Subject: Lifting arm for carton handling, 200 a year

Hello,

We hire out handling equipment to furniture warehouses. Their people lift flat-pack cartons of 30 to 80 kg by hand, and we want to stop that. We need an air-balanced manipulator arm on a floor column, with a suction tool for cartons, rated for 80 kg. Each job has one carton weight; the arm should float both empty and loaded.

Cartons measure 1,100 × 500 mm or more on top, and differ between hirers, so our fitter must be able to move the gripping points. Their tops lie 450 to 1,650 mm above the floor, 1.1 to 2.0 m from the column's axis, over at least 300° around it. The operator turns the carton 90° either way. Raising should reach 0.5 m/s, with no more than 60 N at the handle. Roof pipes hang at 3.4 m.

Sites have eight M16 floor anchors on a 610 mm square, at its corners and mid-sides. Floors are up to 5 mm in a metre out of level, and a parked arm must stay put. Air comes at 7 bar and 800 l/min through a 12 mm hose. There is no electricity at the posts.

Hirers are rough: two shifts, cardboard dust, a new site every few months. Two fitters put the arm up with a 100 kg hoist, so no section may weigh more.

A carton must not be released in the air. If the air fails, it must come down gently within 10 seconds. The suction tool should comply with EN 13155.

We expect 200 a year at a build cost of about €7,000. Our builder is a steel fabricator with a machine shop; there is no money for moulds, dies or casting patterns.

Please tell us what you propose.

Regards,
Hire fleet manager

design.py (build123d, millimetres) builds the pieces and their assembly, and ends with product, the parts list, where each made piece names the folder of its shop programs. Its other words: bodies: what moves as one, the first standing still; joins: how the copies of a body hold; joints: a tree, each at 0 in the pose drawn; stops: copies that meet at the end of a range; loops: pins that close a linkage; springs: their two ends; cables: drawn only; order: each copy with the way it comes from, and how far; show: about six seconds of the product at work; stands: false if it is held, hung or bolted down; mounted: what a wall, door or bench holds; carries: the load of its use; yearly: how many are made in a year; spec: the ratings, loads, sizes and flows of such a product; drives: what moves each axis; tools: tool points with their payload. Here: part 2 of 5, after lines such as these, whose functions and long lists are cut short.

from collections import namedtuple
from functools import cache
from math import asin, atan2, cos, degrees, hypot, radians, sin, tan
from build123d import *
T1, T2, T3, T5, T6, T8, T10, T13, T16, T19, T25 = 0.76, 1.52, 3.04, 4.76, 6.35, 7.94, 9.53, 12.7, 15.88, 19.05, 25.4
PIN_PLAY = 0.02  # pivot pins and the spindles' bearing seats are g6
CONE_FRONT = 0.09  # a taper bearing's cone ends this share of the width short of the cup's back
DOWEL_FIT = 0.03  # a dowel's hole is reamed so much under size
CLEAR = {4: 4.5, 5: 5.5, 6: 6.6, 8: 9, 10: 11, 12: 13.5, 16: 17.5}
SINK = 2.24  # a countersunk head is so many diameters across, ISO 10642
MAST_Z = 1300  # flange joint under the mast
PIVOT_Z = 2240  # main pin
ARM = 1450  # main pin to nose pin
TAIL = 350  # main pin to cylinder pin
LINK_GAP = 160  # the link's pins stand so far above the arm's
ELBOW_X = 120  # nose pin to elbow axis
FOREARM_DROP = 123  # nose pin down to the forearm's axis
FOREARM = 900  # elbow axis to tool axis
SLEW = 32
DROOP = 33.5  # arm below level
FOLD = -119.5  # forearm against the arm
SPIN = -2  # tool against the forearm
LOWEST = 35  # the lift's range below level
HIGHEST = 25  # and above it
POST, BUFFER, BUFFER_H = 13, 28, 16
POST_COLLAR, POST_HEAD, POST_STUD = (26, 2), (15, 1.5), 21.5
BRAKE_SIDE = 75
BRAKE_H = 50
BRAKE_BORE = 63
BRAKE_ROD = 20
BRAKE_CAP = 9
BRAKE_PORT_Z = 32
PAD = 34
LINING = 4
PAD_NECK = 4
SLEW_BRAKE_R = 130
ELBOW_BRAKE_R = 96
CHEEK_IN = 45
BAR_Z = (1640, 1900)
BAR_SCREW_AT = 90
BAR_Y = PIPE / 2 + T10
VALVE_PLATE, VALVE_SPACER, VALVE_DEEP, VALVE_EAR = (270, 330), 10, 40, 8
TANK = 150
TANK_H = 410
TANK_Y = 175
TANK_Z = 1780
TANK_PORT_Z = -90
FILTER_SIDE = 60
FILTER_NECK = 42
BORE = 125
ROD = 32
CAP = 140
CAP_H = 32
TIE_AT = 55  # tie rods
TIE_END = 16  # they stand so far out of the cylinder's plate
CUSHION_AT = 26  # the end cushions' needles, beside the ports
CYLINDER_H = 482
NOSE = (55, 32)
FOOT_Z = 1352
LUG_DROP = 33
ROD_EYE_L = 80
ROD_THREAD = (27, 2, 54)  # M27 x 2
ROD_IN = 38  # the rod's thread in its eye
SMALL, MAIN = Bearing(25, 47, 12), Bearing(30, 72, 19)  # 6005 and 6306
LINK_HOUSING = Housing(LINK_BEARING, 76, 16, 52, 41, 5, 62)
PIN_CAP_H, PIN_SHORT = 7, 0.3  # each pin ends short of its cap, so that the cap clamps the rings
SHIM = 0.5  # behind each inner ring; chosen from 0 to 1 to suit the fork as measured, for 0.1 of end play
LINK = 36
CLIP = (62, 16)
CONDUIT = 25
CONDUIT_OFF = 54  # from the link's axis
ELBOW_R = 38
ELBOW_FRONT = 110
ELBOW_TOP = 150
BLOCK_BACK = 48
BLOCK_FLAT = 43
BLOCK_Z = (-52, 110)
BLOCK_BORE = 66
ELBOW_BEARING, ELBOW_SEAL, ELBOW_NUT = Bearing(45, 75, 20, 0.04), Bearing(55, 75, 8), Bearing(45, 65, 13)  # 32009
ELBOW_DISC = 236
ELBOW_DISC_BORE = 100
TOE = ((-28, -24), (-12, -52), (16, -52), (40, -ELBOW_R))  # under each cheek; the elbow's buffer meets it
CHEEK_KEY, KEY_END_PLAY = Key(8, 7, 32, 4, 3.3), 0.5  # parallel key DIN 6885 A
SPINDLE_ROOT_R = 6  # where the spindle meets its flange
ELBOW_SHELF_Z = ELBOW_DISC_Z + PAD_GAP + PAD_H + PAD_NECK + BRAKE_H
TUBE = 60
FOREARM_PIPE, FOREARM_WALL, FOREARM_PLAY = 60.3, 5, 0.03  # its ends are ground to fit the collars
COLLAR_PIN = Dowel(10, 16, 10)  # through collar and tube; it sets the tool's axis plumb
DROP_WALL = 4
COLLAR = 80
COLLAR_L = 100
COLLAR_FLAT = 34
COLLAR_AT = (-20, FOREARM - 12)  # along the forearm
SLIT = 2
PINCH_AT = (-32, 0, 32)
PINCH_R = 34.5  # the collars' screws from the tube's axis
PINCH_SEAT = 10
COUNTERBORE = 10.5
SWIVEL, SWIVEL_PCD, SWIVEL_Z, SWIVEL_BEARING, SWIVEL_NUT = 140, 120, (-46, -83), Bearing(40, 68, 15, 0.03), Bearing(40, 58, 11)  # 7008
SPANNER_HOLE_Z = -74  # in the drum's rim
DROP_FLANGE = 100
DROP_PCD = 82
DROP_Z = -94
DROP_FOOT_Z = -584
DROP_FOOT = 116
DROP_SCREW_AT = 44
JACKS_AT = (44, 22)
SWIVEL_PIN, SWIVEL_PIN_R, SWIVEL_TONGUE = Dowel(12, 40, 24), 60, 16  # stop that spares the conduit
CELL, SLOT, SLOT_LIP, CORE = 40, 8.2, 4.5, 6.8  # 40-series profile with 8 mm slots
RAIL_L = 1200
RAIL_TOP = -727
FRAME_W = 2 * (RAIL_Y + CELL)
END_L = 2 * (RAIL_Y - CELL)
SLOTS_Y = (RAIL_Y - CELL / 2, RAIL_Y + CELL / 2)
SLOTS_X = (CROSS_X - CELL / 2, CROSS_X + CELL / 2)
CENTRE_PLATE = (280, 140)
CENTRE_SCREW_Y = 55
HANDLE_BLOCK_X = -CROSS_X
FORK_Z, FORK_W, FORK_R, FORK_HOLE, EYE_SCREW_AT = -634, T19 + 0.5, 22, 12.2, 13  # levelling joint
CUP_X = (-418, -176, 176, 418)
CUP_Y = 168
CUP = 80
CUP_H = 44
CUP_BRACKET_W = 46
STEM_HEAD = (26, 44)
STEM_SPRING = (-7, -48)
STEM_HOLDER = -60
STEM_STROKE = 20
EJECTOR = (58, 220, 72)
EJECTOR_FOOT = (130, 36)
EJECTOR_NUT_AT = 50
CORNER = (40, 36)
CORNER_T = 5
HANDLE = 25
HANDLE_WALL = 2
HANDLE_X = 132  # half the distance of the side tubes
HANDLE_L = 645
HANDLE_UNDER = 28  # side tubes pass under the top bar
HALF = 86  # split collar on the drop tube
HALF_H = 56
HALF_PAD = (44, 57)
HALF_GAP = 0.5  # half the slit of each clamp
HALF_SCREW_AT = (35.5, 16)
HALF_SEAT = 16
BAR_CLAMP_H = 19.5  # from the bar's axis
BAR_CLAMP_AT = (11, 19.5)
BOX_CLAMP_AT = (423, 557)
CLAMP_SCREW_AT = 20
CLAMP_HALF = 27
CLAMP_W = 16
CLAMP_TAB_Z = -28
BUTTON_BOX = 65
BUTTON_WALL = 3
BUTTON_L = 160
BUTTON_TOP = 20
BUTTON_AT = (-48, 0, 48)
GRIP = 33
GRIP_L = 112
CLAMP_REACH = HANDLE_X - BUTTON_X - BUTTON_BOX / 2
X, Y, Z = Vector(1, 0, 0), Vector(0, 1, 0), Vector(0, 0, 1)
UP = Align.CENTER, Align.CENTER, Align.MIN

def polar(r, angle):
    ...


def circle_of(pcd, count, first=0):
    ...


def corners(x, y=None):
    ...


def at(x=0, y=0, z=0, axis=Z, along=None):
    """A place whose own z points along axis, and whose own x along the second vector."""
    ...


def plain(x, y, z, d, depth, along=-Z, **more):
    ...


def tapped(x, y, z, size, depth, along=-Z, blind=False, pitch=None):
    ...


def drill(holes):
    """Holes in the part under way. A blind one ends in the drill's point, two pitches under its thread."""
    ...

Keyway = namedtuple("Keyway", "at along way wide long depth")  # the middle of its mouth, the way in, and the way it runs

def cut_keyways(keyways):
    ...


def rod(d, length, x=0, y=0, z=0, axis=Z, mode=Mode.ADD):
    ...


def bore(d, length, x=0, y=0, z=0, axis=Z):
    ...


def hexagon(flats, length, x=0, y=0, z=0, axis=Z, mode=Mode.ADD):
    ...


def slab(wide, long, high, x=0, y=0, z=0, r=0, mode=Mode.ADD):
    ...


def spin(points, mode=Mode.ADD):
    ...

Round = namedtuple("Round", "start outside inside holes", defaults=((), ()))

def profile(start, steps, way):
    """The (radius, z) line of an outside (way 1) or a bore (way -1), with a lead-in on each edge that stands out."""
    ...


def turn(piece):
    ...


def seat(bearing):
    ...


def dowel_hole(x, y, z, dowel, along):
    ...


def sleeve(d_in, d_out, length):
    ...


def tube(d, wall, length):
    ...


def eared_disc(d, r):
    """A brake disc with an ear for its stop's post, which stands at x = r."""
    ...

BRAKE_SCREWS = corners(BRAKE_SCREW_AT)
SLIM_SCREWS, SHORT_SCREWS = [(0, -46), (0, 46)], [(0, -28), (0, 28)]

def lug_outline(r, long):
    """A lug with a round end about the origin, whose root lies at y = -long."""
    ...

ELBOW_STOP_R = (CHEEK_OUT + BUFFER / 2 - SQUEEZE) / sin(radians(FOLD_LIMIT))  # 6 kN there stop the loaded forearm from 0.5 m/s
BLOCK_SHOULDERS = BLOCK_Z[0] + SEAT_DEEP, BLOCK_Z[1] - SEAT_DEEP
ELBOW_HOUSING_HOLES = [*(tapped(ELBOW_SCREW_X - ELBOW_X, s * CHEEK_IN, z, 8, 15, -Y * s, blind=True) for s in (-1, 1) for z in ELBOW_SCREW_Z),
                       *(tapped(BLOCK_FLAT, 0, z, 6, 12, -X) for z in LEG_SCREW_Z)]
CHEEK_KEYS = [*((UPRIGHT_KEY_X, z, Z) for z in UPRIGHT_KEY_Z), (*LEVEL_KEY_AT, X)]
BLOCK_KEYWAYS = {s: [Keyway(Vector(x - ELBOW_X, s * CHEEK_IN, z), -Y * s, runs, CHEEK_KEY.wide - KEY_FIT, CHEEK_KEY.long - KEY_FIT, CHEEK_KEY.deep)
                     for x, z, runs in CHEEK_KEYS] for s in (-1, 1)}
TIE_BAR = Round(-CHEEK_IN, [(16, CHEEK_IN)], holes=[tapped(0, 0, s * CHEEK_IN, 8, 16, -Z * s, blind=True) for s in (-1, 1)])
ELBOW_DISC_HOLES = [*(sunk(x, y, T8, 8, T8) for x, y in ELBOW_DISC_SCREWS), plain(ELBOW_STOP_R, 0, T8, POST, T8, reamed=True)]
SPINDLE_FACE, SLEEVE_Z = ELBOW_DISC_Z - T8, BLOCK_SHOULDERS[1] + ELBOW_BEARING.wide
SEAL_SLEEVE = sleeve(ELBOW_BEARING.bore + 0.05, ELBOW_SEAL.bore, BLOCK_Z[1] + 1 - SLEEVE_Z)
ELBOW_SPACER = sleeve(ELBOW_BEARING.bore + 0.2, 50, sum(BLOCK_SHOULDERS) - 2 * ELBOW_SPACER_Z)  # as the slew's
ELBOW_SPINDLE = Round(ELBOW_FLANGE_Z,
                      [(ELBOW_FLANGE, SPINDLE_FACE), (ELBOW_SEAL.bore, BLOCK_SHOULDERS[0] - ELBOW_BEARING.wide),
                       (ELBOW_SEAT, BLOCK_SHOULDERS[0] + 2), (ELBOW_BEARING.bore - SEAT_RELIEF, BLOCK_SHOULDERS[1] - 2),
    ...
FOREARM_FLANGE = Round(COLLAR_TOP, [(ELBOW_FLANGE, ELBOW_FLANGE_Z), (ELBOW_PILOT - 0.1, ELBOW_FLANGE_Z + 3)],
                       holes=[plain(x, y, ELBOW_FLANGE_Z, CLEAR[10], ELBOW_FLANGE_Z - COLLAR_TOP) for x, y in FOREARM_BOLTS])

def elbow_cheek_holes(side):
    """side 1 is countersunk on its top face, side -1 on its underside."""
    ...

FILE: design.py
def cheek_keyways(side):
    return [Keyway(Vector(x, z, T13 * (side < 0)), Z * side, Vector(runs.X, runs.Z), CHEEK_KEY.wide, CHEEK_KEY.long + KEY_END_PLAY, CHEEK_KEY.hub)
            for x, z, runs in CHEEK_KEYS]


def elbow_cheek(side):
    waist = ((LINK_GAP / 2) ** 2 - ELBOW_R ** 2) / (2 * ELBOW_R)  # touches both round ends and the line of the pins
    slope = degrees(atan2(ELBOW_TOP - LINK_GAP, ELBOW_FRONT)) + 90 - degrees(asin(ELBOW_R / hypot(ELBOW_FRONT, ELBOW_TOP - LINK_GAP)))
    x, y = polar(ELBOW_R, slope)
    with BuildPart() as cheek:
        with BuildSketch():
            Polygon((0, -ELBOW_R), (ELBOW_FRONT, -ELBOW_R), (ELBOW_FRONT, ELBOW_TOP), (x, LINK_GAP + y), (0, LINK_GAP), (-waist, LINK_GAP / 2),
                    (0, 0), align=None)
            with Locations((-waist, LINK_GAP / 2)):
                Circle(waist, mode=Mode.SUBTRACT)
            with Locations((0, 0), (0, LINK_GAP)):
                Circle(ELBOW_R)
            Polygon(*TOE, (0, 0), align=None)
            Circle(SMALL.bore / 2, mode=Mode.SUBTRACT)
            with Locations((0, LINK_GAP)):
                Circle(LINK_HOUSING.pilot / 2, mode=Mode.SUBTRACT)
        extrude(amount=T13)
        drill(elbow_cheek_holes(side))
        cut_keyways(cheek_keyways(side))
    return cheek.part


def make_near_elbow_cheek():
    return elbow_cheek(1)


def make_far_elbow_cheek():
    return elbow_cheek(-1)


def make_elbow_housing():
    low, high = BLOCK_Z
    with BuildPart() as housing:
        with BuildSketch(Plane.XY.offset(low)):
            Circle(CHEEK_IN)
            Rectangle(BLOCK_BACK, 2 * CHEEK_IN, align=(Align.MAX, Align.CENTER))
            Rectangle(2 * BLOCK_BACK, 2 * BLOCK_BACK, mode=Mode.INTERSECT)
            with Locations((BLOCK_FLAT, 0)):
                Rectangle(10, 2 * CHEEK_IN, align=(Align.MIN, Align.CENTER), mode=Mode.SUBTRACT)  # seat of the brake's leg
        extrude(amount=high - low)
        spin([(0, low), *profile(low, [(seat(ELBOW_BEARING), BLOCK_SHOULDERS[0]), (BLOCK_BORE, BLOCK_SHOULDERS[1]), (seat(ELBOW_BEARING), high)],
                                 -1), (0, high)], Mode.SUBTRACT)
        drill(ELBOW_HOUSING_HOLES)
        cut_keyways(BLOCK_KEYWAYS[-1] + BLOCK_KEYWAYS[1])
    return housing.part


def make_elbow_disc():
    with BuildPart() as disc:
        with BuildSketch():
            add(eared_disc(ELBOW_DISC, ELBOW_STOP_R))
            Circle(ELBOW_DISC_BORE / 2, mode=Mode.SUBTRACT)
        extrude(amount=T8)
        drill(ELBOW_DISC_HOLES)
    return disc.part


def make_tie_bar():
    with BuildPart() as piece:
        turn(TIE_BAR)
    return piece.part


def make_seal_sleeve():
    with BuildPart() as piece:
        turn(SEAL_SLEEVE)
    return piece.part


def make_elbow_spacer():
    with BuildPart() as piece:
        turn(ELBOW_SPACER)
    return piece.part


def make_elbow_spindle():
    with BuildPart() as piece:
        turn(ELBOW_SPINDLE)
        fillet(piece.edges().sort_by_distance((ELBOW_SEAL.bore / 2, 0, SPINDLE_FACE)).filter_by(GeomType.CIRCLE)[0], SPINDLE_ROOT_R)
    return piece.part


def make_forearm_flange():
    with BuildPart() as piece:
        turn(FOREARM_FLANGE)
    return piece.part


# ---------------------------------------------------------------- forearm, tool swivel and drop tube
FOREARM_COLLAR = Round(-COLLAR_L / 2, [(COLLAR, COLLAR_L / 2)], [(TUBE, COLLAR_L / 2)])  # its flat looks along y, its slit along -x
PINCH_HOLES = [tapped(-PINCH_R, SLIT / 2, z, 6, 8.5, Y, blind=True) for z in PINCH_AT]
COLLAR_PIN_HOLES = [plain(COLLAR / 2, 0, 0, COLLAR_PIN.d - DOWEL_FIT, COLLAR_PIN.deep + 1, -X, reamed=True)]
FOREARM_TUBE = COLLAR_AT[1] - COLLAR_AT[0] + COLLAR_L
FOREARM_ENDS = [(0, COLLAR_L + 1), (FOREARM_TUBE - COLLAR_L - 1, FOREARM_TUBE)]
FOREARM_HOLES = [plain(s * FOREARM_PIPE / 2, 0, z, COLLAR_PIN.d + PIN_PLAY, FOREARM_WALL + 1, -X * s, reamed=True)
                 for s, z in ((1, COLLAR_L / 2), (-1, FOREARM_TUBE - COLLAR_L / 2))]
SWIVEL_SCREWS = [polar(SWIVEL_PCD / 2, a) for a in (56, 90, 124, 236, 270, 304)]
DROP_SCREWS = circle_of(DROP_PCD, 6)
SWIVEL_RACE = SWIVEL_Z[0] - 3, SWIVEL_Z[0] - 3 - 2 * SWIVEL_BEARING.wide  # top and bottom of the pair of bearings
SWIVEL_CAP = Round(SWIVEL_RACE[0], [(SWIVEL_BEARING.od - 0.15, SWIVEL_Z[0]), (SWIVEL, -COLLAR_FLAT)],
                   [(61, SWIVEL_RACE[0] + SWIVEL_NUT.wide + 1), (0, -COLLAR_FLAT)],
                   [plain(x, y, -COLLAR_FLAT, CLEAR[8], -COLLAR_FLAT - SWIVEL_Z[0]) for x, y in SWIVEL_SCREWS])
SWIVEL_DRUM = Round(SWIVEL_Z[1], [(SWIVEL, SWIVEL_Z[0])], [(61, SWIVEL_RACE[1]), (seat(SWIVEL_BEARING), SWIVEL_Z[0])],
                    [*(tapped(x, y, SWIVEL_Z[0], 8, 18, blind=True) for x, y in SWIVEL_SCREWS),
                     dowel_hole(-SWIVEL_PIN_R, 0, SWIVEL_Z[1], SWIVEL_PIN, Z),
                     *(plain(*(out * SWIVEL / 2 + Z * SPANNER_HOLE_Z), 6, 5, -out, blind=True) for out in (X, Y, -Y))])
SWIVEL_SPINDLE = Round(DROP_Z - 3, [(39.7, DROP_Z), (DROP_FLANGE, SWIVEL_Z[1] - 1), (48, SWIVEL_RACE[1]), (SWIVEL_BEARING.bore, SWIVEL_RACE[0] - 4),
                                    (37.6, SWIVEL_RACE[0] - 0.85),
                                    (SWIVEL_BEARING.bore, SWIVEL_RACE[0] + SWIVEL_NUT.wide)],  # M40 x 1.5 at its top
                       holes=[tapped(x, y, SWIVEL_Z[1] - 1, 6, SWIVEL_Z[1] - 1 - DROP_Z) for x, y in DROP_SCREWS])
DROP_TUBE = DROP_Z - T10 - DROP_FOOT_Z
JOINT_PLATE_Z = DROP_FOOT_Z - T13 - T10
JOINT_PLATE_HOLES = [*(tapped(x, y, T10, 8, T10) for x, y in corners(DROP_SCREW_AT)), *(tapped(x, y, T10, 10, T10) for x, y in corners(*JACKS_AT))]
EYE_LUG_H = FORK_Z - RAIL_TOP - CELL - T10
EYE_LUG_HOLES = [tapped(s * EYE_SCREW_AT, -EYE_LUG_H, T19 / 2, 10, 18, Y, blind=True) for s in (-1, 1)]


def make_forearm_collar():
    with BuildPart() as collar:
        turn(FOREARM_COLLAR)
        split(bisect_by=Plane.XZ.offset(-COLLAR_FLAT), keep=Keep.TOP)
        slab(COLLAR / 2, SLIT, COLLAR_L, x=-COLLAR / 2, z=-COLLAR_L / 2, mode=Mode.SUBTRACT)
        for z in PINCH_AT:
            bore(COUNTERBORE, COLLAR / 2, -PINCH_R, -PINCH_SEAT, z, -Y)
            bore(CLEAR[6], PINCH_SEAT, -PINCH_R, -PINCH_SEAT, z, Y)
        drill(PINCH_HOLES + COLLAR_PIN_HOLES)
    return collar.part


def make_forearm_tube():
    with BuildPart() as pipe:
        rod(TUBE - FOREARM_PLAY, FOREARM_TUBE)
        rod(FOREARM_PIPE, FOREARM_ENDS[1][0] - FOREARM_ENDS[0][1], z=FOREARM_ENDS[0][1])
        bore(FOREARM_PIPE - 2 * FOREARM_WALL, FOREARM_TUBE)
        drill(FOREARM_HOLES)
    return pipe.part


def make_swivel_cap():
    with BuildPart() as piece:
        turn(SWIVEL_CAP)
    return piece.part


def make_swivel_drum():
    with BuildPart() as piece:
        turn(SWIVEL_DRUM)
    return piece.part


def make_swivel_spindle():
    with BuildPart() as piece:
        turn(SWIVEL_SPINDLE)
    return piece.part


def make_drop_flange():
    with BuildPart() as flange:
        with BuildSketch():
            Circle(DROP_FLANGE / 2)
            RectangleRounded(SWIVEL_TONGUE, SWIVEL_PIN_R + 6, 2, align=(Align.CENTER, Align.MAX))  # meets the stop pin
            Circle(20, mode=Mode.SUBTRACT)
            with Locations(*DROP_SCREWS):
                Circle(CLEAR[6] / 2, mode=Mode.SUBTRACT)
        extrude(amount=T10)
    return flange.part


def make_drop_tube():
    return tube(TUBE, DROP_WALL, DROP_TUBE)


def make_drop_foot():
    with BuildPart() as foot:
        with BuildSketch():
            RectangleRounded(DROP_FOOT, DROP_FOOT, 5)
            Circle(10, mode=Mode.SUBTRACT)
            with Locations(*corners(DROP_SCREW_AT)):
                Circle(CLEAR[8] / 2, mode=Mode.SUBTRACT)
            with Locations(*corners(*JACKS_AT)):
                Circle(CLEAR[10] / 2, mode=Mode.SUBTRACT)
        extrude(amount=T13)
    return foot.part


def make_joint_plate():
    with BuildPart() as plate:
        with BuildSketch():
            RectangleRounded(DROP_FOOT, DROP_FOOT, 5)
        extrude(amount=T10)
        drill(JOINT_PLATE_HOLES)
    return plate.part


def make_joint_lug():  # the levelling joint's fork
    with BuildPart() as lug:
        extrude(lug_outline(FORK_R, JOINT_PLATE_Z - FORK_Z), T13)
        bore(FORK_HOLE, T13)
    return lug.part


def make_eye_lug():  # hangs in the fork, and hands the handle's turn on to the frame
    with BuildPart() as lug:
        extrude(lug_outline(FORK_R, EYE_LUG_H), T19)
        bore(FORK_HOLE, T19)
        drill(EYE_LUG_HOLES)
    return lug.part


# ---------------------------------------------------------------- suction frame
CENTRE_SCREWS = [(s * x, y) for s in (-1, 1) for x in SLOTS_X for y in (-CENTRE_SCREW_Y, CENTRE_SCREW_Y)]
CENTRE_HOLES = [tapped(HANDLE_BLOCK_X + x, y, T10, 5, T10) for x, y in SLIM_SCREWS]
EJECTOR_FOOT_HOLES = [tapped(0, 0, T6, 5, T6)]


@cache
def rail_section(cells):
    """Slotted profile, 40 high and one or two cells wide."""
    half, cores = CELL / 2, [(k - (cells - 1) / 2) * CELL for k in range(cells)]
    groove = [(SLOT / 2, 1), (SLOT / 2, -SLOT_LIP), (10, -SLOT_LIP), (10, -7.5), (5.2, -12.3)]
    with BuildSketch() as section:
        RectangleRounded(cells * CELL, CELL, 3)
        with Locations(*[Pos(x, s * half) * Rot(0, 0, 90 - 90 * s) for x in cores for s in (-1, 1)],
                       *[Pos(s * cells * half, 0) * Rot(0, 0, -90 * s) for s in (-1, 1)]):
            Polygon(*[(-x, y) for x, y in groove], *groove[::-1], align=None, mode=Mode.SUBTRACT)
        with Locations(*[(x, 0) for x in cores]):
            Circle(CORE / 2, mode=Mode.SUBTRACT)
        with Locations(*corners(cells * half - 5, half - 5)):
            RectangleRounded(5, 5, 1, mode=Mode.SUBTRACT)
        if cells > 1:
            void = [(7.5, -17.5), (7.5, -10), (12.3, -5.2), (12.3, 5.2), (7.5, 10), (7.5, 17.5)]
            Polygon(*void, *[(-x, -y) for x, y in void], align=None, mode=Mode.SUBTRACT)
    return section.sketch


def rail(cells, length):
    with BuildPart() as bar:
        extrude(rail_section(cells), length / 2, both=True)
    return bar.part


def make_long_rail():
    return rail(2, RAIL_L)


def make_cross_rail():
    return rail(2, FRAME_W)


def make_end_rail():
    return rail(1, END_L)


def make_centre_plate():
    with BuildPart() as plate:
        with BuildSketch():
            RectangleRounded(*CENTRE_PLATE, 4)
            with Locations((-EYE_SCREW_AT, 0), (EYE_SCREW_AT, 0)):
                Circle(CLEAR[10] / 2, mode=Mode.SUBTRACT)
            with Locations(*CENTRE_SCREWS):
                Circle(CLEAR[8] / 2, mode=Mode.SUBTRACT)
        extrude(amount=T10)
        drill(CENTRE_HOLES)
    return plate.part


def make_cup_bracket():
    with BuildPart() as bracket:
        with BuildSketch():
            with Locations((0, SLOTS_Y[0] - 15)):
                RectangleRounded(CUP_BRACKET_W, CUP_Y + 22 - SLOTS_Y[0] + 15, 8, align=(Align.CENTER, Align.MIN))
            with Locations(*[(0, y) for y in SLOTS_Y]):
                Circle(CLEAR[8] / 2, mode=Mode.SUBTRACT)
            with Locations((0, CUP_Y)):
                Circle(8.25, mode=Mode.SUBTRACT)
        extrude(amount=T6)
    return bracket.part


def make_ejector_foot():
    with BuildPart() as foot:
        with BuildSketch():
            RectangleRounded(*EJECTOR_FOOT, 3)
            with Locations((-EJECTOR_NUT_AT, 0), (EJECTOR_NUT_AT, 0)):
                Circle(CLEAR[8] / 2, mode=Mode.SUBTRACT)
        extrude(amount=T6)
        drill(EJECTOR_FOOT_HOLES)
    return foot.part


# ---------------------------------------------------------------- handle
HALF_SCREWS, BAR_CLAMP_SCREWS, TOP_BAR_Y = corners(*HALF_SCREW_AT), corners(*BAR_CLAMP_AT), -HALF_PAD[1] - HALF_GAP
FRONT_HALF_HOLES = [*(tapped(x, -HALF_GAP, z, 5, 11, -Y, blind=True) for x, z in HALF_SCREWS),
                    *(tapped(x, -HALF_PAD[1], z, 6, 12, Y, blind=True) for x, z in BAR_CLAMP_SCREWS)]
BAR_CLAMP_HOLES = [plain(s * BAR_CLAMP_AT[1], BAR_CLAMP_H, T16 / 2, CLEAR[6], BAR_CLAMP_H - HALF_GAP, -Y) for s in (-1, 1)]
BACK_HALF_HOLES = [plain(x, HALF_GAP, z, CLEAR[5], HALF_SEAT, Y) for x, z in HALF_SCREWS]
HANDLE_BAR, HANDLE_TUBE = 2 * HANDLE_X + 32, HANDLE_L - 25 + 18
CLAMP_BASE_HOLES = [*(tapped(s * CLAMP_SCREW_AT, -HALF_GAP, 0, 5, 18 - HALF_GAP, -Y) for s in (-1, 1)),
                    plain(-CLAMP_REACH, CLAMP_TAB_Z, 0, CLEAR[5], 8, X)]
CLAMP_CAP_HOLES = [plain(s * CLAMP_SCREW_AT, HALF_GAP, 0, CLEAR[5], 10 - HALF_GAP, Y) for s in (-1, 1)]
BUTTON_MIDDLE = sum(BOX_CLAMP_AT) / 2


def collar_half(side):
    with BuildSketch() as plan:
        Circle(HALF / 2)
        if side < 0:
            Polygon(polar(HALF / 2, 225), (-HALF_PAD[0] / 2, -HALF_PAD[1]), (HALF_PAD[0] / 2, -HALF_PAD[1]), polar(HALF / 2, 315), align=None)
            fillet([v for v in plan.vertices() if abs(v.Y - polar(HALF / 2, 315)[1]) < 0.1], 20)
        Circle(TUBE / 2, mode=Mode.SUBTRACT)
        with Locations((0, side * (HALF / 2 + HALF_GAP))):
            Rectangle(2 * HALF, HALF, mode=Mode.INTERSECT)
    return plan.sketch


def make_front_collar_half():
    with BuildPart() as half:
        extrude(collar_half(-1), HALF_H / 2, both=True)
        bore(HANDLE, HALF, -HALF / 2, TOP_BAR_Y, axis=X)  # the top bar's seat
        drill(FRONT_HALF_HOLES)
    return half.part


def make_back_collar_half():
    with BuildPart() as half:
        extrude(collar_half(1), HALF_H / 2, both=True)
        drill(BACK_HALF_HOLES)
        for x, z in HALF_SCREWS:
            bore(9.5, HALF / 2, x, HALF_SEAT, z, Y)
    return half.part


def make_bar_clamp():  # two of these squeeze the handle's top bar into the collar's seat
    with BuildPart() as clamp:
        with BuildSketch() as plan:
            with Locations((0, HALF_GAP)):
                Rectangle(HALF_H, BAR_CLAMP_H - HALF_GAP, align=(Align.CENTER, Align.MIN))
            fillet(plan.vertices().group_by(Axis.Y)[-1], 3)
            Circle(HANDLE / 2, mode=Mode.SUBTRACT)
        extrude(amount=T16)
        drill(BAR_CLAMP_HOLES)
    return clamp.part


def make_handle_bar():
    return tube(HANDLE, HANDLE_WALL, HANDLE_BAR)


def make_handle_tube():
    return tube(HANDLE, HANDLE_WALL, HANDLE_TUBE)


def make_clamp_base():
    with BuildPart() as base:
        with BuildSketch() as plan:
            Polygon((-CLAMP_REACH, -HALF_GAP), (-CLAMP_REACH, CLAMP_TAB_Z - 8), (8 - CLAMP_REACH, CLAMP_TAB_Z - 8), (8 - CLAMP_REACH, -18),
                    (CLAMP_HALF, -18), (CLAMP_HALF, -HALF_GAP), align=None)
            fillet(plan.vertices().sort_by_distance((8 - CLAMP_REACH, -18, 0))[0], 5)
            Circle(HANDLE / 2, mode=Mode.SUBTRACT)
        extrude(amount=CLAMP_W / 2, both=True)
        drill(CLAMP_BASE_HOLES)
    return base.part


def make_clamp_cap():
    with BuildPart() as cap:
        with BuildSketch() as plan:
            Circle(17)
            Rectangle(2 * CLAMP_HALF, 20)
            Circle(HANDLE / 2, mode=Mode.SUBTRACT)
            with Locations((0, HALF_GAP)):
                Rectangle(3 * CLAMP_HALF, CLAMP_HALF, align=(Align.CENTER, Align.MIN), mode=Mode.INTERSECT)
            fillet([v for v in plan.vertices() if abs(v.Y - 10) < 0.1 and abs(v.X) < 17], 3.5)
        extrude(amount=CLAMP_W / 2, both=True)
        drill(CLAMP_CAP_HOLES)
    return cap.part


BUTTON_BOX_HOLES = [*(tapped(0, BUTTON_BOX / 2, z, 20, BUTTON_WALL, -Y, pitch=1) for z in BUTTON_AT),
                    *(plain(BUTTON_BOX / 2, BUTTON_BOX / 2 - BUTTON_TOP + CLAMP_TAB_Z, s - BUTTON_MIDDLE, CLEAR[5], BUTTON_WALL, -X)
                      for s in BOX_CLAMP_AT)]


def make_button_box():
    with BuildPart() as box:
        with BuildSketch():
            RectangleRounded(BUTTON_BOX, BUTTON_BOX, 5)
            RectangleRounded(BUTTON_BOX - 2 * BUTTON_WALL, BUTTON_BOX - 2 * BUTTON_WALL, 5 - BUTTON_WALL, mode=Mode.SUBTRACT)
        extrude(amount=BUTTON_L / 2, both=True)
        drill(BUTTON_BOX_HOLES)
    return box.part


# ---------------------------------------------------------------- bought parts
HEADS = {4: (7, 3), 5: (8.5, 4), 6: (10, 5), 8: (13, 6), 10: (16, 8), 12: (18, 10), 16: (24, 14)}  # socket head, key
FLATS = {5: 8, 10: 16, 12: 18, 16: 24}
HIGH = {"ISO4017": {10: 6.4, 16: 10}, "ISO4032": {5: 4.7, 10: 8.4, 12: 10.8, 16: 14.8}, "ISO4035": {10: 5}, "ISO7040": {12: 10.8}}
WASHERS = {10: (10.5, 20, 2), 12: (13, 24, 2.5), 16: (17, 30, 3)}
Port = namedtuple("Port", "d pitch long hose")
G12, G14, G18 = Port(20.96, 1.814, 11, 12), Port(13.16, 1.337, 8, 10), Port(9.73, 0.907, 6, 10)  # G1/2, G1/4 and G1/8 pipe threads
G18_THIN = G18._replace(hose=6)


def make_standard(code):
    """A screw, nut, washer or rivet by its standard's name."""
    kind, size = code.split()
    d, length = (*map(float, size.lstrip("M").split("x")), 0)[:2]
    with BuildPart() as part:
        if kind in ("ISO4762", "ISO4017", "ISO7380", "ROD"):
            rod(d, length, z=-length)
        if kind == "ISO4762":
            spin([(0, 0), (HEADS[d][0] / 2, 0), (HEADS[d][0] / 2, 0.9 * d), (HEADS[d][0] / 2 - 0.1 * d, d), (0, d)])
            hexagon(HEADS[d][1], d / 2, z=d / 2, mode=Mode.SUBTRACT)
        elif kind == "ISO10642":
            head = (SINK - 1) * d / 2
            spin([(0, -length), (d / 2, -length), (d / 2, -head), (SINK * d / 2, 0), (0, 0)])
            hexagon(HEADS[d][1] - 1, 0.4 * d, z=-0.4 * d, mode=Mode.SUBTRACT)
        elif kind == "ISO7380":
            spin([(0, 0), (0.95 * d, 0), (0.95 * d, 0.1 * d), (0.75 * d, 0.35 * d), (0.4 * d, 0.55 * d), (0, 0.55 * d)])
            hexagon(0.6 * d, 0.3 * d, z=0.25 * d, mode=Mode.SUBTRACT)
        elif kind in HIGH:
            hexagon(FLATS[d], HIGH[kind][d])
            if kind == "ISO7040":
                spin([(0, 10.8), (8.45, 10.8), (8.45, 13.15), (7.2, 14.4), (0, 14.4)])
            if kind != "ISO4017":
                bore(d, 2 * d)
        elif kind == "ISO7089":
            turn(sleeve(*WASHERS[d]))
        elif kind == "RIVET":
            spin([(0, -length - 1.8), (1.5, -length - 1.3), (2.6, -length), (d / 2, -length), (d / 2, 0), (2.6, 0), (1.5, 1.3), (0, 1.8)])
        elif kind == "CLINCH":
            rod(8.7, 2)
            rod(6.4, 0.9, z=-0.9)
            bore(d, 3, z=-1)
    return part.part


def make_dowel(dowel):
    r, lead = dowel.d / 2, round(dowel.d / 5 + 0.1 * (dowel.d > 10), 1)
    with BuildPart() as pin:
        rod(dowel.d, dowel.long - lead, z=lead)
        fillet(pin.edges().sort_by(Axis.Z)[-1], 0.08 * dowel.d)  # the end that is struck
        Cone(r - lead * tan(radians(15)), r, lead, align=UP)
    return pin.part


def make_key(key):
    with BuildPart() as bar:
        with BuildSketch():
            SlotOverall(key.long, key.wide)
        extrude(amount=key.high)
        chamfer(bar.edges().filter_by(Axis.Z, reverse=True), 0.3)
    return bar.part


def make_stop_buffer():  # as it is sold; it is stretched over its post
    with BuildPart() as buffer:
        rod(BUFFER, BUFFER_H)
        bore(0.97 * POST, BUFFER_H)
    return buffer.part


def make_shim(d_in, d_out):
    with BuildPart() as shim:
        rod(d_out, SHIM)
        bore(d_in + 0.1, SHIM)
    return shim.part


def make_lining():
    with BuildPart() as lining:
        rod(PAD, LINING)
    return lining.part


def make_edge_bush():
    inside = FOREARM_PIPE - 2 * FOREARM_WALL
    with BuildPart() as bush:
        turn(Round(-12, [(inside - 1, -9), (inside + 0.08, -7), (inside - 1, -4), (inside + 0.08, -2), (inside - 1, 0), (inside + 5, 1.5)],
                   [(inside - 5, 1.5)]))
    return bush.part


def make_ring(d_in, d_out, wide):
    with BuildPart() as ring:
        turn(sleeve(d_in, d_out, wide))
    return ring.part


def make_sealed_race(b, outer):
    """One ring of a sealed bearing; rolling elements and seals go with the outer one."""
    split_d = b.bore + 0.32 * (b.od - b.bore)
    with BuildPart() as ring:
        rod(b.od if outer else split_d, b.wide)
        bore(split_d + 0.1 if outer else b.bore, b.wide)
        chamfer([e for e in ring.edges().filter_by(GeomType.CIRCLE) if abs(2 * e.radius - (b.od if outer else b.bore)) < 0.01], 0.6)
        if outer:
            for z in (0, b.wide - 0.5):
                bore(b.od - 0.27 * (b.od - b.bore), 0.5, z=z)
    return ring.part


def make_taper_race(b, outer):
    """The outer ring's back lies on z = 0, the inner ring's on z = width; rollers and cage go with the inner one."""
    r, big, w = b.bore / 2, b.od / 2, b.wide
    low, high, roller = (big - 0.4 * (big - r), big - 0.18 * (big - r), 0.45 * (big - r))
    lean = degrees(atan2(high - low, 0.8 * w))
    pitch_r = low + 0.52 * w * tan(radians(lean)) - (roller / 2 + 0.04) / cos(radians(lean))

    def cone(offset, z):
        return pitch_r + offset + (z - 0.52) * w * tan(radians(lean)), z * w

    with BuildPart() as ring:
        if outer:
            spin([(low, 0), (big - 1, 0), (big, 1), (big, 0.8 * w), (high, 0.8 * w)])
        else:
            rib = cone(-0.2 * roller, 0.88)
            spin([(r, CONE_FRONT * w), cone(-0.48 * roller, CONE_FRONT), cone(-0.48 * roller, 0.88), rib, (rib[0], w), (r + 1, w), (r, w - 1)])
            spin([cone(0.1 * roller, 0.1), cone(0.22 * roller, 0.1), cone(0.22 * roller, 0.88), cone(0.1 * roller, 0.88)])
            count = int(5.2 * pitch_r / roller)
            with Locations(*[Rot(0, 0, 360 * k / count) * Pos(pitch_r, 0, 0.52 * w) * Rot(0, lean, 0) for k in range(count)]):
                Cylinder(roller / 2, 0.56 * w)
    return ring.part


def make_lip_seal(b):
    """As it is sold: its rubber rim is 0.3 larger than its seat, and its lip 0.8 smaller than the shaft."""
    r, big = b.bore / 2 - 0.4, b.od / 2 + 0.15
    with BuildPart() as seal:
        spin([(big, 0), (big, b.wide), (r + 1, b.wide), (r + 1, b.wide - 2), (r, 3.5), (r, 2.5), (r + 3, 2), (r + 3, b.wide - 2.5),
              (big - 2.5, b.wide - 2.5), (big - 2.5, 0)])
    return seal.part


def make_lock_nut(b, axial=False):
    """A slotted round nut that locks on its thread with small screws, radial or from its face."""
    with BuildPart() as nut:
        turn(Round(0, [(b.bore + 0.6 * (b.od - b.bore), 1), (b.od, b.wide)], [(b.bore, b.wide)]))
        with PolarLocations(b.od / 2, 4):
            Box(5, 7, 3 * b.wide, mode=Mode.SUBTRACT)
        for x, y in circle_of((b.od + b.bore) / 2 if axial else b.od, 4, 45):
            hexagon(3, 2.5, x, y, b.wide if axial else (b.wide + 1) / 2, -Z if axial else -Vector(x, y).normalized(), Mode.SUBTRACT)
    return nut.part


def make_thin_nut(d, flats, high):
    with BuildPart() as nut:
        hexagon(flats, high)
        bore(d, high)
    return nut.part


def pin_distance(droop):
    x, z = polar(TAIL, 180 - droop)
    return hypot(x + TAIL, PIVOT_Z + z - FOOT_Z)


def cylinder_lean(droop):
    x, z = polar(TAIL, 180 - droop)
    return degrees(atan2(x + TAIL, PIVOT_Z + z - FOOT_Z))


CYLINDER_Z = LUG_DROP + T13
STROKE = pin_distance(LOWEST) - pin_distance(-HIGHEST)  # 350; its two ends are the lift's stops
PISTON_Z = CYLINDER_Z + CAP_H - pin_distance(-HIGHEST)  # below the tail pin
ROD_TIP = ROD_IN - ROD_EYE_L
CYLINDER_PORTS = [(-1, CYLINDER_H - CAP_H / 2), (-1, CAP_H / 2), (1, CAP_H / 2)]
PORT_DEEP, RUPTURE_L = 26, 12  # the rupture valve lies at the bottom of the rod side's port


def make_cylinder_barrel():
    top = CYLINDER_H - CAP_H
    with BuildPart() as barrel:
        for z in (0, top):
            slab(CAP, CAP, CAP_H, z=z, r=10)
        rod(BORE + 10, top - CAP_H, z=CAP_H)
        rod(*NOSE, z=CYLINDER_H)
        for x, y in corners(TIE_AT):
            rod(12, T13 + TIE_END + CYLINDER_H + 22, x, y, -T13 - TIE_END)
            hexagon(18, 11, x, y, CYLINDER_H)
        for z in (CAP_H / 2, CYLINDER_H - CAP_H / 2):
            for x, y, inward in ((CUSHION_AT, -CAP / 2, Y), (-CAP / 2, 0, X)):  # the cushion's needle and its check valve's plug
                bore(10, 3, x, y, z, inward)
                hexagon(4, 6, x, y, z, inward, Mode.SUBTRACT)
        bore(BORE, top - CAP_H, z=CAP_H)
        bore(ROD + 0.1, CAP_H + NOSE[1], z=top)
        for side, z in CYLINDER_PORTS:
            bore(G12.d, PORT_DEEP, 0, side * CAP / 2, z, -Y * side)
            bore(10, 35, 0, side * CAP / 2, z, -Y * side)
            bore(10, CAP_H / 2, 0, side * (CAP / 2 - 30), z, Z if z < CAP_H else -Z)
    return barrel.part


def make_cylinder_piston():
    with BuildPart() as piston:
        turn(Round(PISTON_Z, [(BORE - 0.1, PISTON_Z + CYLINDER_H - 2 * CAP_H - STROKE), (ROD, ROD_TIP - ROD_THREAD[2]), (ROD_THREAD[0], ROD_TIP)]))
    return piston.part


def make_brake_barrel():
    with BuildPart() as barrel:
        for z in (-BRAKE_CAP, -BRAKE_H):
            slab(BRAKE_SIDE, BRAKE_SIDE, BRAKE_CAP, z=z, r=5)
        rod(BRAKE_BORE + 6, BRAKE_H, z=-BRAKE_H)
        rod(16, 8, BRAKE_SIDE / 2, 0, -BRAKE_PORT_Z, -X)
        for x, y in BRAKE_SCREWS:
            rod(11, BRAKE_H, x, y, -BRAKE_H)
            bore(6, 16, x, y, -16)
        bore(BRAKE_BORE, BRAKE_H - 2 * BRAKE_CAP, z=BRAKE_CAP - BRAKE_H)
        bore(BRAKE_ROD + 0.1, BRAKE_CAP, z=-BRAKE_H)
        bore(G18.d, 8, BRAKE_SIDE / 2, 0, -BRAKE_PORT_Z, -X)
    return barrel.part


def make_brake_piston():
    with BuildPart() as piston:
        turn(Round(-BRAKE_H - PAD_NECK, [(BRAKE_ROD, -BRAKE_CAP - 12), (BRAKE_BORE - 0.1, -BRAKE_CAP)]))
        bore(10, 16, z=-BRAKE_H - PAD_NECK)
    return piston.part


def elbow_mouth(port):
    """Where the hose leaves a push-in elbow, which points along its x."""
    return 2.4 * port.hose, 0, 6 + port.hose


def make_push_in_elbow(port):
    out, _, high = elbow_mouth(port)
    with BuildPart() as elbow:
        rod(port.d, port.long, z=-port.long)
        hexagon(port.d + 3, 6)
        rod(port.hose + 5, high + port.hose / 2 + 3)
        rod(port.hose + 4, out, z=high, axis=X)
        rod(port.hose + 7, 8, out - 10, 0, high, X)
        bore(port.hose - 3, high + port.long, z=-port.long)
        bore(port.hose - 3, out, z=high, axis=X)
        bore(port.hose + 0.2, 9, out, 0, high, -X)
    return elbow.part


def make_insert_valve(port, long, key):
    """A valve that is screwed to the bottom of a port; its passage takes the key."""
    with BuildPart() as valve:
        rod(port.d, long)
        hexagon(key, long, mode=Mode.SUBTRACT)
    return valve.part


LIMITER_MOUTH = 26, 0, 20


def make_speed_limiter():  # an elbow with an excess-flow valve inside
    out, _, high = LIMITER_MOUTH
    with BuildPart() as elbow:
        rod(G12.d, G12.long, z=-G12.long)
        rod(25, high + 15)
        fillet(elbow.edges().sort_by(Axis.Z)[-1], 4)
        rod(27, out, z=high, axis=X)
        bore(G12.d, G12.long + 1, out, 0, high, -X)
        bore(10, out, z=high, axis=X)
        bore(12, high + G12.long + 6, z=-G12.long)
    return elbow.part


def make_silencer():
    with BuildPart() as silencer:
        rod(G12.d, G12.long, z=-G12.long)
        rod(26, 58)
        for k in range(3):
            with Locations(Pos(0, 0, 12 + 17 * k)), PolarLocations(13, 6):
                Box(4, 7, 12, mode=Mode.SUBTRACT)
        bore(12, 54 + G12.long, z=-G12.long)
    return silencer.part


def make_exhaust_throttle():
    with BuildPart() as throttle:
        rod(G12.d, G12.long, z=-G12.long)
        hexagon(24, 8)
        turn(Round(8, [(20, 28), (10, 32), (6, 40)]))
        bore(12, 24 + G12.long, z=-G12.long)
    return throttle.part


TANK_FOOT = TANK_Y - BAR_Y


def make_tank():
    with BuildPart() as tank:
        Cylinder(TANK / 2, TANK_H)
        fillet(tank.edges().filter_by(GeomType.CIRCLE), 40)
        with Locations(*[(0, 0, s * (TANK_H / 2 - 46)) for s in (-1, 1)]):
            Torus(TANK / 2 - 2, 3.5)  # the seams of its ends
        for z in BAR_Z:
            slab(2 * BAR_SCREW_AT + 24, 3, 40, y=1.5 - TANK_FOOT, z=z - TANK_Z - 20)
            slab(100, 45, 40, y=22.5 - TANK_FOOT, z=z - TANK_Z - 20)
            for s in (-1, 1):
                bore(CLEAR[8], 3, s * BAR_SCREW_AT, -TANK_FOOT, z - TANK_Z, Y)
        rod(30, 20, TANK / 2 - 10, 0, TANK_PORT_Z, X)
        rod(24, 10, z=-TANK_H / 2 - 8)
        rod(16, 40, 0, TANK / 2 - 5, 0, Y)  # safety valve
        with BuildPart(mode=Mode.SUBTRACT) as room:
            Cylinder(TANK / 2 - 2.5, TANK_H - 5)
            fillet(room.edges().filter_by(GeomType.CIRCLE), 37.5)
        bore(G12.d, 21, TANK / 2 + 10, 0, TANK_PORT_Z, -X)
        bore(G14.d, 12, z=-TANK_H / 2 - 8)
    return tank.part


def make_drain_valve():
    with BuildPart() as valve:
        rod(G14.d, G14.long, z=-G14.long)
        hexagon(17, 24)
        rod(10, 34)
        slab(22, 6, 5, x=16, z=10)
    return valve.part


FILTER_PORT_Z = -32


def make_filter_regulator():
    with BuildPart() as unit:
        slab(FILTER_SIDE, FILTER_SIDE, FILTER_SIDE, z=-FILTER_SIDE, r=8)
        spin([(0, -172), (5, -172), (5, -158), (18, -156), (26, -145), (26, -75), (29, -75), (29, -FILTER_SIDE), (FILTER_NECK / 2, -FILTER_SIDE),
              (FILTER_NECK / 2, 16), (19, 16), (19, 50), (16, 54), (0, 54)])
        rod(42, 22, FILTER_SIDE / 2, 0, FILTER_PORT_Z, X)  # gauge
        bore(37, 2, FILTER_SIDE / 2 + 22, 0, FILTER_PORT_Z, -X)
        for s in (-1, 1):
            bore(G12.d, 14, 0, s * FILTER_SIDE / 2, FILTER_PORT_Z, -Y * s)
        bore(10, FILTER_SIDE, 0, -FILTER_SIDE / 2, FILTER_PORT_Z, Y)
    return unit.part


REGULATOR_PORTS = (-25, -65)


def make_precision_regulator():
    with BuildPart() as unit:
        slab(50, 50, 85, z=-85, r=5)
        turn(Round(0, [(28, 11), (10, 16), (26, 34)]))
        for z in REGULATOR_PORTS:
            rod(10, 8, 0, -25, z, -Y)
            bore(4.2, 8, 0, -33, z, Y)
    return unit.part


def make_valve(valve):
    with BuildPart() as body:
        slab(*valve.size, VALVE_DEEP, r=3)
        x, y = valve.screws[-1]
        slab(2 * x + 16, 2 * y + 16, VALVE_EAR, r=3)
        for x, y in valve.screws:
            bore(CLEAR[5], VALVE_EAR, x, y)
        if valve.exhaust:
            bore(G12.d, G12.long + 1, *valve.exhaust, VALVE_DEEP, -Z)
        for x, y, hose in valve.ports.values():
            rod(hose + 6, 8, x, y, VALVE_DEEP)
            bore(hose + 0.2, 12, x, y, VALVE_DEEP - 4)
    return body.part


def make_gland(thread, hose, high):
    with BuildPart() as gland:
        rod(thread, 10, z=-10)
        hexagon(thread + 4, 5)
        turn(Round(5, [(thread + 2, high)]))
        bore(hose + 0.5, high + 10, z=-10)
    return gland.part


def make_wing_screw():
    with BuildPart() as screw:
        rod(5, 12, z=-12)
        Cone(5.5, 4, 7, align=UP)
        with BuildSketch(Plane.XZ):
            Polygon((-4, 2), (4, 2), (13, 9), (12, 14), (7, 13), (2, 6), (-2, 6), (-7, 13), (-12, 14), (-13, 9), align=None)
        extrude(amount=1.2, both=True)
    return screw.part


def make_link_collar():
    with BuildPart() as collar:
        turn(Round(-CLIP[1] / 2, [(CLIP[0], CLIP[1] / 2)], [(LINK, CLIP[1] / 2)]))
        with Locations((-CLIP[0] / 2, 0, 0)):
            Box(CLIP[0], 1.5, CLIP[1], mode=Mode.SUBTRACT)
        bore(9, 20, -24, 8, 0, Y)
        rod(8.5, 5, -24, 8, 0, Y)  # its clamping screw
        bore(6, 10, CLIP[0] / 2, axis=-X)
    return collar.part


def make_conduit_holder():
    with BuildPart() as holder:
        rod(6, 8, z=-8)
        rod(14, CONDUIT_OFF - CLIP[0] / 2)
        rod(CONDUIT + 8, 20, -10, 0, CONDUIT_OFF - CLIP[0] / 2, X)
        bore(CONDUIT + 1.5, 20, -10, 0, CONDUIT_OFF - CLIP[0] / 2, X)
    return holder.part


TIE_OFF = TUBE / 2 + CONDUIT / 2 + 6

def make_conduit_tie():
    with BuildPart() as tie:
        rod(TUBE + 2.6, 12)
        rod(CONDUIT + 4.1, 12, TIE_OFF)
        slab(12, 1.4, 12, TUBE / 2 + 3)
        bore(TUBE, 12)
        bore(CONDUIT + 1.5, 12, TIE_OFF)
    return tie.part


def make_slot_nut():
    """Its z = 0 is the profile's face."""
    side = [(3.9, 1.2), (3.9, 0), (6.75, 0), (6.75, -4), (4.35, -6.4)]
    with BuildPart() as nut:
        with BuildSketch(Plane.YZ):
            Polygon(*[(-y, z - SLOT_LIP) for y, z in side], *[(y, z - SLOT_LIP) for y, z in side[::-1]], align=None)
        extrude(amount=10, both=True)
        bore(8, 12, z=-12)
    return nut.part


def make_corner_bracket():
    leg, wide = CORNER
    with BuildPart() as bracket:
        with BuildSketch(Plane.XZ):
            Polygon((0, 0), (leg, 0), (leg, CORNER_T), (CORNER_T, leg), (0, leg), align=None)
        extrude(amount=wide / 2, both=True)
        slab(leg, wide - 7, leg, CORNER_T + leg / 2, z=CORNER_T, mode=Mode.SUBTRACT)
        bore(CLEAR[8], CORNER_T, CELL / 2)
        bore(CLEAR[8], CORNER_T, z=CELL / 2, axis=X)
    return bracket.part


def make_rail_cap():
    with BuildPart() as cap:
        slab(2 * CELL, CELL, 3, r=3)
        for s in (-1, 1):
            rod(CORE + 0.08, 8, s * CELL / 2, z=-8)
    return cap.part


def make_stem_bush():
    with BuildPart() as bush:
        hexagon(22, -STEM_SPRING[0], z=STEM_SPRING[0])
        rod(16, STEM_HEAD[0])
        bore(10.1, 40, z=STEM_SPRING[0])
    return bush.part


STEM_PORT, CUP_VALVE_L, CUP_ORIFICE = 15, 8, 2  # the cup's throttle lies under the elbow


def make_cup_valve():
    with BuildPart() as valve:
        rod(G18.d, CUP_VALVE_L)
        hexagon(5, CUP_VALVE_L / 2, z=CUP_VALVE_L / 2, mode=Mode.SUBTRACT)
        bore(CUP_ORIFICE, CUP_VALVE_L)
    return valve.part


def make_stem():
    with BuildPart() as stem:
        hexagon(41, STEM_SPRING[1] - STEM_HOLDER, z=STEM_HOLDER)
        turn(Round(STEM_SPRING[1], [(12, STEM_SPRING[0] - STEM_STROKE), (10, STEM_HEAD[0]), (15.5, STEM_HEAD[1])]))
        bore(5, STEM_HEAD[1] - STEM_HOLDER, z=STEM_HOLDER)
        bore(G18.d, STEM_PORT, z=STEM_HEAD[1] - STEM_PORT)
        bore(G14.d, 9, z=STEM_HOLDER)
    return stem.part


def make_cup():
    r = CUP / 2
    outside = [(24, 0), (26, -5), (r - 2, -14), (r, -18), (r - 2, -22), (28, -28), (r - 3, -37), (r, -CUP_H)]
    with BuildPart() as cup:
        spin([(0, 0), *outside, (r - 2, -CUP_H), (r - 6, -38), (24, -28), (r - 5, -18), (22, -7), (0, -7)])
        rod(G14.d, G14.long)
        bore(5, 20, z=-10)
    return cup.part


EJECTOR_PORTS, EXHAUST_Y = ((0, -60), (0, -20), (0, 12)), 52  # vacuum to the front row, air in, vacuum to the back row
SIGNAL_PORT = -EJECTOR[0] / 2, 20, EJECTOR[2] - 6  # the vacuum switch's push-in socket
BLOW_PORT = -EJECTOR[0] / 2, 0, EJECTOR[2] - 6  # and that of the blow-off


def make_ejector():
    wide, long, high = EJECTOR
    with BuildPart() as ejector:
        slab(wide, long, high, r=3)
        for s in (-1, 1):
            slab(4, long - 50, high - 24, s * wide / 2, z=12, mode=Mode.SUBTRACT)
            bore(CLEAR[5], high, 0, s * SLOTS_Y[0])
        for x, y in EJECTOR_PORTS:
            bore(G14.d, 12, x, y, high - 12)
        bore(26.44, 14, 0, EXHAUST_Y, high - 14)  # G3/4
        bore(4.2, 10, *SIGNAL_PORT, X)
        bore(6.2, 10, *BLOW_PORT, X)
    return ejector.part


def make_ejector_silencer():
    with BuildPart() as silencer:
        turn(Round(-12, [(26.44, 0), (38, 122)], [(18, 110), (0, 122)]))
    return silencer.part


TEE_OUT, TEE_END, TEE_BRANCH, TEE_SCREW_AT, TEE_UP = 13, 95, 62, 30, 16


def make_tee_strip():
    """One inlet and four outlets, on a foot that is screwed to the rail's side."""
    with BuildPart() as strip:
        slab(2 * TEE_END - 40, 2 * TEE_UP - 4, 5, r=3)
        slab(2 * TEE_END - 50, 4, TEE_OUT, y=TEE_UP - 5)
        rod(15, 2 * TEE_END, -TEE_END, TEE_UP, TEE_OUT, X)
        for x in (-TEE_BRANCH, 0, TEE_BRANCH):
            rod(17.5, 26, x - 13, TEE_UP, TEE_OUT, X)
            rod(15, 20, x, TEE_UP, TEE_OUT)
            bore(10.2, 20, x, TEE_UP, TEE_OUT)
        bore(10.2, 2 * TEE_END, -TEE_END, TEE_UP, TEE_OUT, X)
        for s in (-1, 1):
            bore(CLEAR[8], 5, s * TEE_SCREW_AT)
    return strip.part


def make_cross_clamp():
    with BuildPart() as clamp:
        with BuildSketch(Plane.YZ):
            with Locations((0, -HANDLE_UNDER / 2)):
                RectangleRounded(36, HANDLE_UNDER + 54, 10)
        extrude(amount=16, both=True)
        bore(HANDLE, 32, -16, axis=X)
        bore(HANDLE, 36, 0, -18, -HANDLE_UNDER, Y)
        slab(32, 1.5, 20, z=10, mode=Mode.SUBTRACT)
        slab(1.5, 36, 20, z=-HANDLE_UNDER - 30, mode=Mode.SUBTRACT)
        hexagon(5, 5, 0, -18, 19, Y, Mode.SUBTRACT)  # its two clamping screws
        hexagon(5, 5, -16, 0, -HANDLE_UNDER - 19, X, Mode.SUBTRACT)
    return clamp.part


def make_tee_clamp():
    with BuildPart() as clamp:
        with BuildSketch(Plane.YZ):
            Circle(18)
            Polygon((0, -18), (72, -15), (72, 15), (0, 18), align=None)
        extrude(amount=16, both=True)
        bore(HANDLE, 32, -16, axis=X)
        bore(HANDLE, 50, 0, 25, 0, Y)
        bore(13, 4, 0, 40, 14)
        rod(10, 2.5, 0, 40, 14)  # its clamping screw
        hexagon(5, 2, 0, 40, 14.5, mode=Mode.SUBTRACT)
    return clamp.part


def make_grip():
    with BuildPart() as grip:
        turn(Round(-GRIP_L / 2, [(GRIP - 1.5 * (k % 2), -GRIP_L / 2 + 14 * (k // 2 + 1) - 2 * (k % 2 == 0 and k < 14)) for k in range(15)],
                   [(0.97 * HANDLE, GRIP_L / 2)]))
    return grip.part


def make_tube_plug():
    inside = HANDLE - 2 * HANDLE_WALL
    with BuildPart() as plug:
        rod(HANDLE, 4)
        fillet(plug.faces().sort_by(Axis.Z)[-1].edges(), 1.6)
        rod(inside - 2.4, 13, z=-13)
        for k in range(4):  # ribs, drawn as they lie in the tube
            rod(inside, 0.9, z=-13 * (k + 1) / 4.6)
        bore(inside - 5.6, 13, z=-13)
    return plug.part


def make_box_lid(gland):
    inside = BUTTON_BOX - 2 * BUTTON_WALL
    with BuildPart() as lid:
        slab(BUTTON_BOX, BUTTON_BOX, 4, r=5)
        slab(inside - 2.4, inside - 2.4, 6, z=-6, r=1)
        for z in (-2.8, -5.6):  # ribs, drawn as they lie in the tube
            slab(inside, inside, 0.9, z=z, r=5 - BUTTON_WALL)
        slab(inside - 6, inside - 6, 6, z=-6, r=1, mode=Mode.SUBTRACT)
        if gland:
            hexagon(22, 8, z=4)
            rod(19, 22)
            bore(12.5, 22)
    return lid.part


def make_panel_valve(kind):
    with BuildPart() as valve:
        rod(18, 26, z=-26)
        rod(20, 8, z=-8)
        hexagon(23, 4)
        if kind == "lever":
            slab(8, 10, 10, x=-12, z=4)
            rod(8, 8, z=4)
            slab(38, 8, 3, x=3, z=12)
            rod(24, 3, 26, 0, 12)
        elif kind == "toggle":
            rod(10, 9)
            rod(4, 20, 0, 0, 6, Vector(0.35, 0, 1).normalized())
        else:
            spin([(0, 4), (11, 4), (11, 9), (7, 13), (0, 14)])
    return valve.part


FRAMES = {"base": Location(), "mast": Rot(0, 0, SLEW)}
FRAMES["arm"] = FRAMES["mast"] * Pos(0, 0, PIVOT_Z) * Rot(0, DROOP, 0)
FRAMES["link"] = FRAMES["mast"] * Pos(0, 0, PIVOT_Z + LINK_GAP) * Rot(0, DROOP, 0)
FRAMES["elbow"] = FRAMES["arm"] * Pos(ARM, 0, 0) * Rot(0, -DROOP, 0)
FRAMES["forearm"] = FRAMES["elbow"] * Pos(ELBOW_X, 0, -FOREARM_DROP) * Rot(0, 0, FOLD)
FRAMES["tool"] = FRAMES["forearm"] * Pos(FOREARM, 0, 0) * Rot(0, 0, 90 + SPIN)
FRAMES["cylinder"] = FRAMES["mast"] * Pos(-TAIL, 0, FOOT_Z) * Rot(0, cylinder_lean(DROOP), 0)
FRAMES["piston"] = FRAMES["cylinder"] * Pos(0, 0, pin_distance(DROOP))
SLEW_SHELF_Z = MAST_Z - T16 - T10
FRAMES["slew pad"] = FRAMES["mast"] * Pos(-SLEW_BRAKE_R, 0, SLEW_SHELF_Z)
FRAMES["elbow pad"] = FRAMES["elbow"] * Pos(ELBOW_X + ELBOW_BRAKE_R, 0, ELBOW_SHELF_Z)
BRACKET_Z = RAIL_TOP - CELL - T6
CUPS = [(x, s * CUP_Y) for s in (-1, 1) for x in CUP_X]
STEMS = [f"stem {k + 1}" for k in range(len(CUPS))]
FRAMES.update({name: FRAMES["tool"] * Pos(x, y, BRACKET_Z) for name, (x, y) in zip(STEMS, CUPS)})

PLACES, BODIES, JOINS = {}, {name: [] for name in FRAMES}, []


def mount(piece, body, *spots, on=None):
    """Copies of a piece on a body, placed in that body's frame (or in the frame named by on); gives their names."""
    had = PLACES.setdefault(piece, [])
    names = [f"{piece}-{len(had) + k + 1}" for k in range(len(spots))]
    had += [FRAMES[on or body] * spot for spot in spots]
    BODIES[body] += names
    return names


def place_of(copy):
    piece, _, number = copy.rpartition("-")
    return PLACES[piece][int(number) - 1]


def point(frame, *xyz):
    return [round(v, 3) for v in (FRAMES[frame] * Pos(*xyz)).position]


def way(frame, vector):
    return [round(v, 6) for v in (FRAMES[frame] * Pos(vector)).position - FRAMES[frame].position]


def put(copies, travel=0, frame=None, toward=Z):
    """Steps that bring copies in from a frame's direction, or else each from its own."""
    steps = {}
    for copy in copies:
        if frame or not travel:
            direction = way(frame or "base", toward)
        else:
            direction = [round(v, 6) + 0 for v in (place_of(copy) * Pos(toward)).position - place_of(copy).position]
        steps.setdefault(tuple(direction), []).append(copy)
    return [{"put": names, **({"from": list(direction), "travel": travel} if travel else {})} for direction, names in steps.items()]


def put_round(copies, travel, *aside):
    """Copies that come in one by one from the side (from their own x, unless aside gives the moves), and then along their own z."""
    steps = []
    for copy in copies:
        place = place_of(copy)
        own = [(place * Pos(move)).position - place.position for move in (Z * travel, X * 150)]
        steps.append({"put": [copy], "path": [[round(v, 4) for v in move] for move in (own[0], *(aside or own[1:]))]})
    return steps


def group(name, *steps):
    return [{"group": name, "steps": [step for some in steps for step in some]}]


def join(kind, firsts, seconds):
    """Each with each where one list is a single copy, else pair by pair."""
    count = max(len(firsts), len(seconds))
    JOINS.extend([firsts[k % len(firsts)], seconds[k % len(seconds)], kind] for k in range(count))
    return firsts


def both(y, x=0, z=0, along=None):
    """The near and the far side of the arm's plane, each with its z outward."""
    return [at(x, s * y, z, Y * s, along or X * -s) for s in (-1, 1)]


def each(spots, z, axis=Z):
    return [at(x, y, z, axis) for x, y in spots]


def outward(spots, z, axis=Z):
    return [at(x, y, z, axis, Vector(x, y)) for x, y in spots]


def within(outer, spots):
    return [place * spot for place in outer for spot in spots]


def bearings(name, held_by, turns_with, spots, seats, travel, frame=None):
    """Bearings, each as its two rings, pressed into their seats."""
    outer = join("press", mount(f"{name} outer ring", held_by, *spots, on=frame), seats)
    return put(outer + mount(f"{name} inner ring", turns_with, *spots, on=frame or held_by), travel)


def tapers(name, held_by, turns_with, spots, housing):
    """The two steps that press in the cups of a pair of taper bearings, and the two steps that lay in its cones."""
    cups = put(join("press", mount(f"{name} outer ring", held_by, *spots), housing), 50)
    return cups, *(put([cone], 50) for cone in mount(f"{name} inner ring", turns_with, *spots, on=held_by))


def buffer_stop(body, disc, spot):
    """A stop's post, pressed into the ear of a disc and held by a nut from below, and its buffer."""
    post = join("press", mount("Stop block", body, spot), disc)
    return (put(post, 25) + put(mount("Stop washer", body, spot * at(z=-T8, axis=-Z)), 20)
            + put(mount("Stop nut", body, spot * at(z=-T8 - WASHERS[10][2], axis=-Z)), 15)
            + put(join("press", mount("Stop buffer", body, spot * Pos(0, 0, POST_COLLAR[1])), post), 20))


def capped(pin, body, frame, x, z, face, cap="Pin cap"):
    """A pivot pin, pushed in from the near side, with a cap and a screw at each end."""
    return (put(mount(pin, body, at(x, 0, z, -Y), on=frame), 2 * face + 10) + put(mount(cap, body, *both(face, x, z), on=frame), 10)
            + put(mount("Cap screw", body, *both(face + PIN_CAP_H, x, z), on=frame), 25))
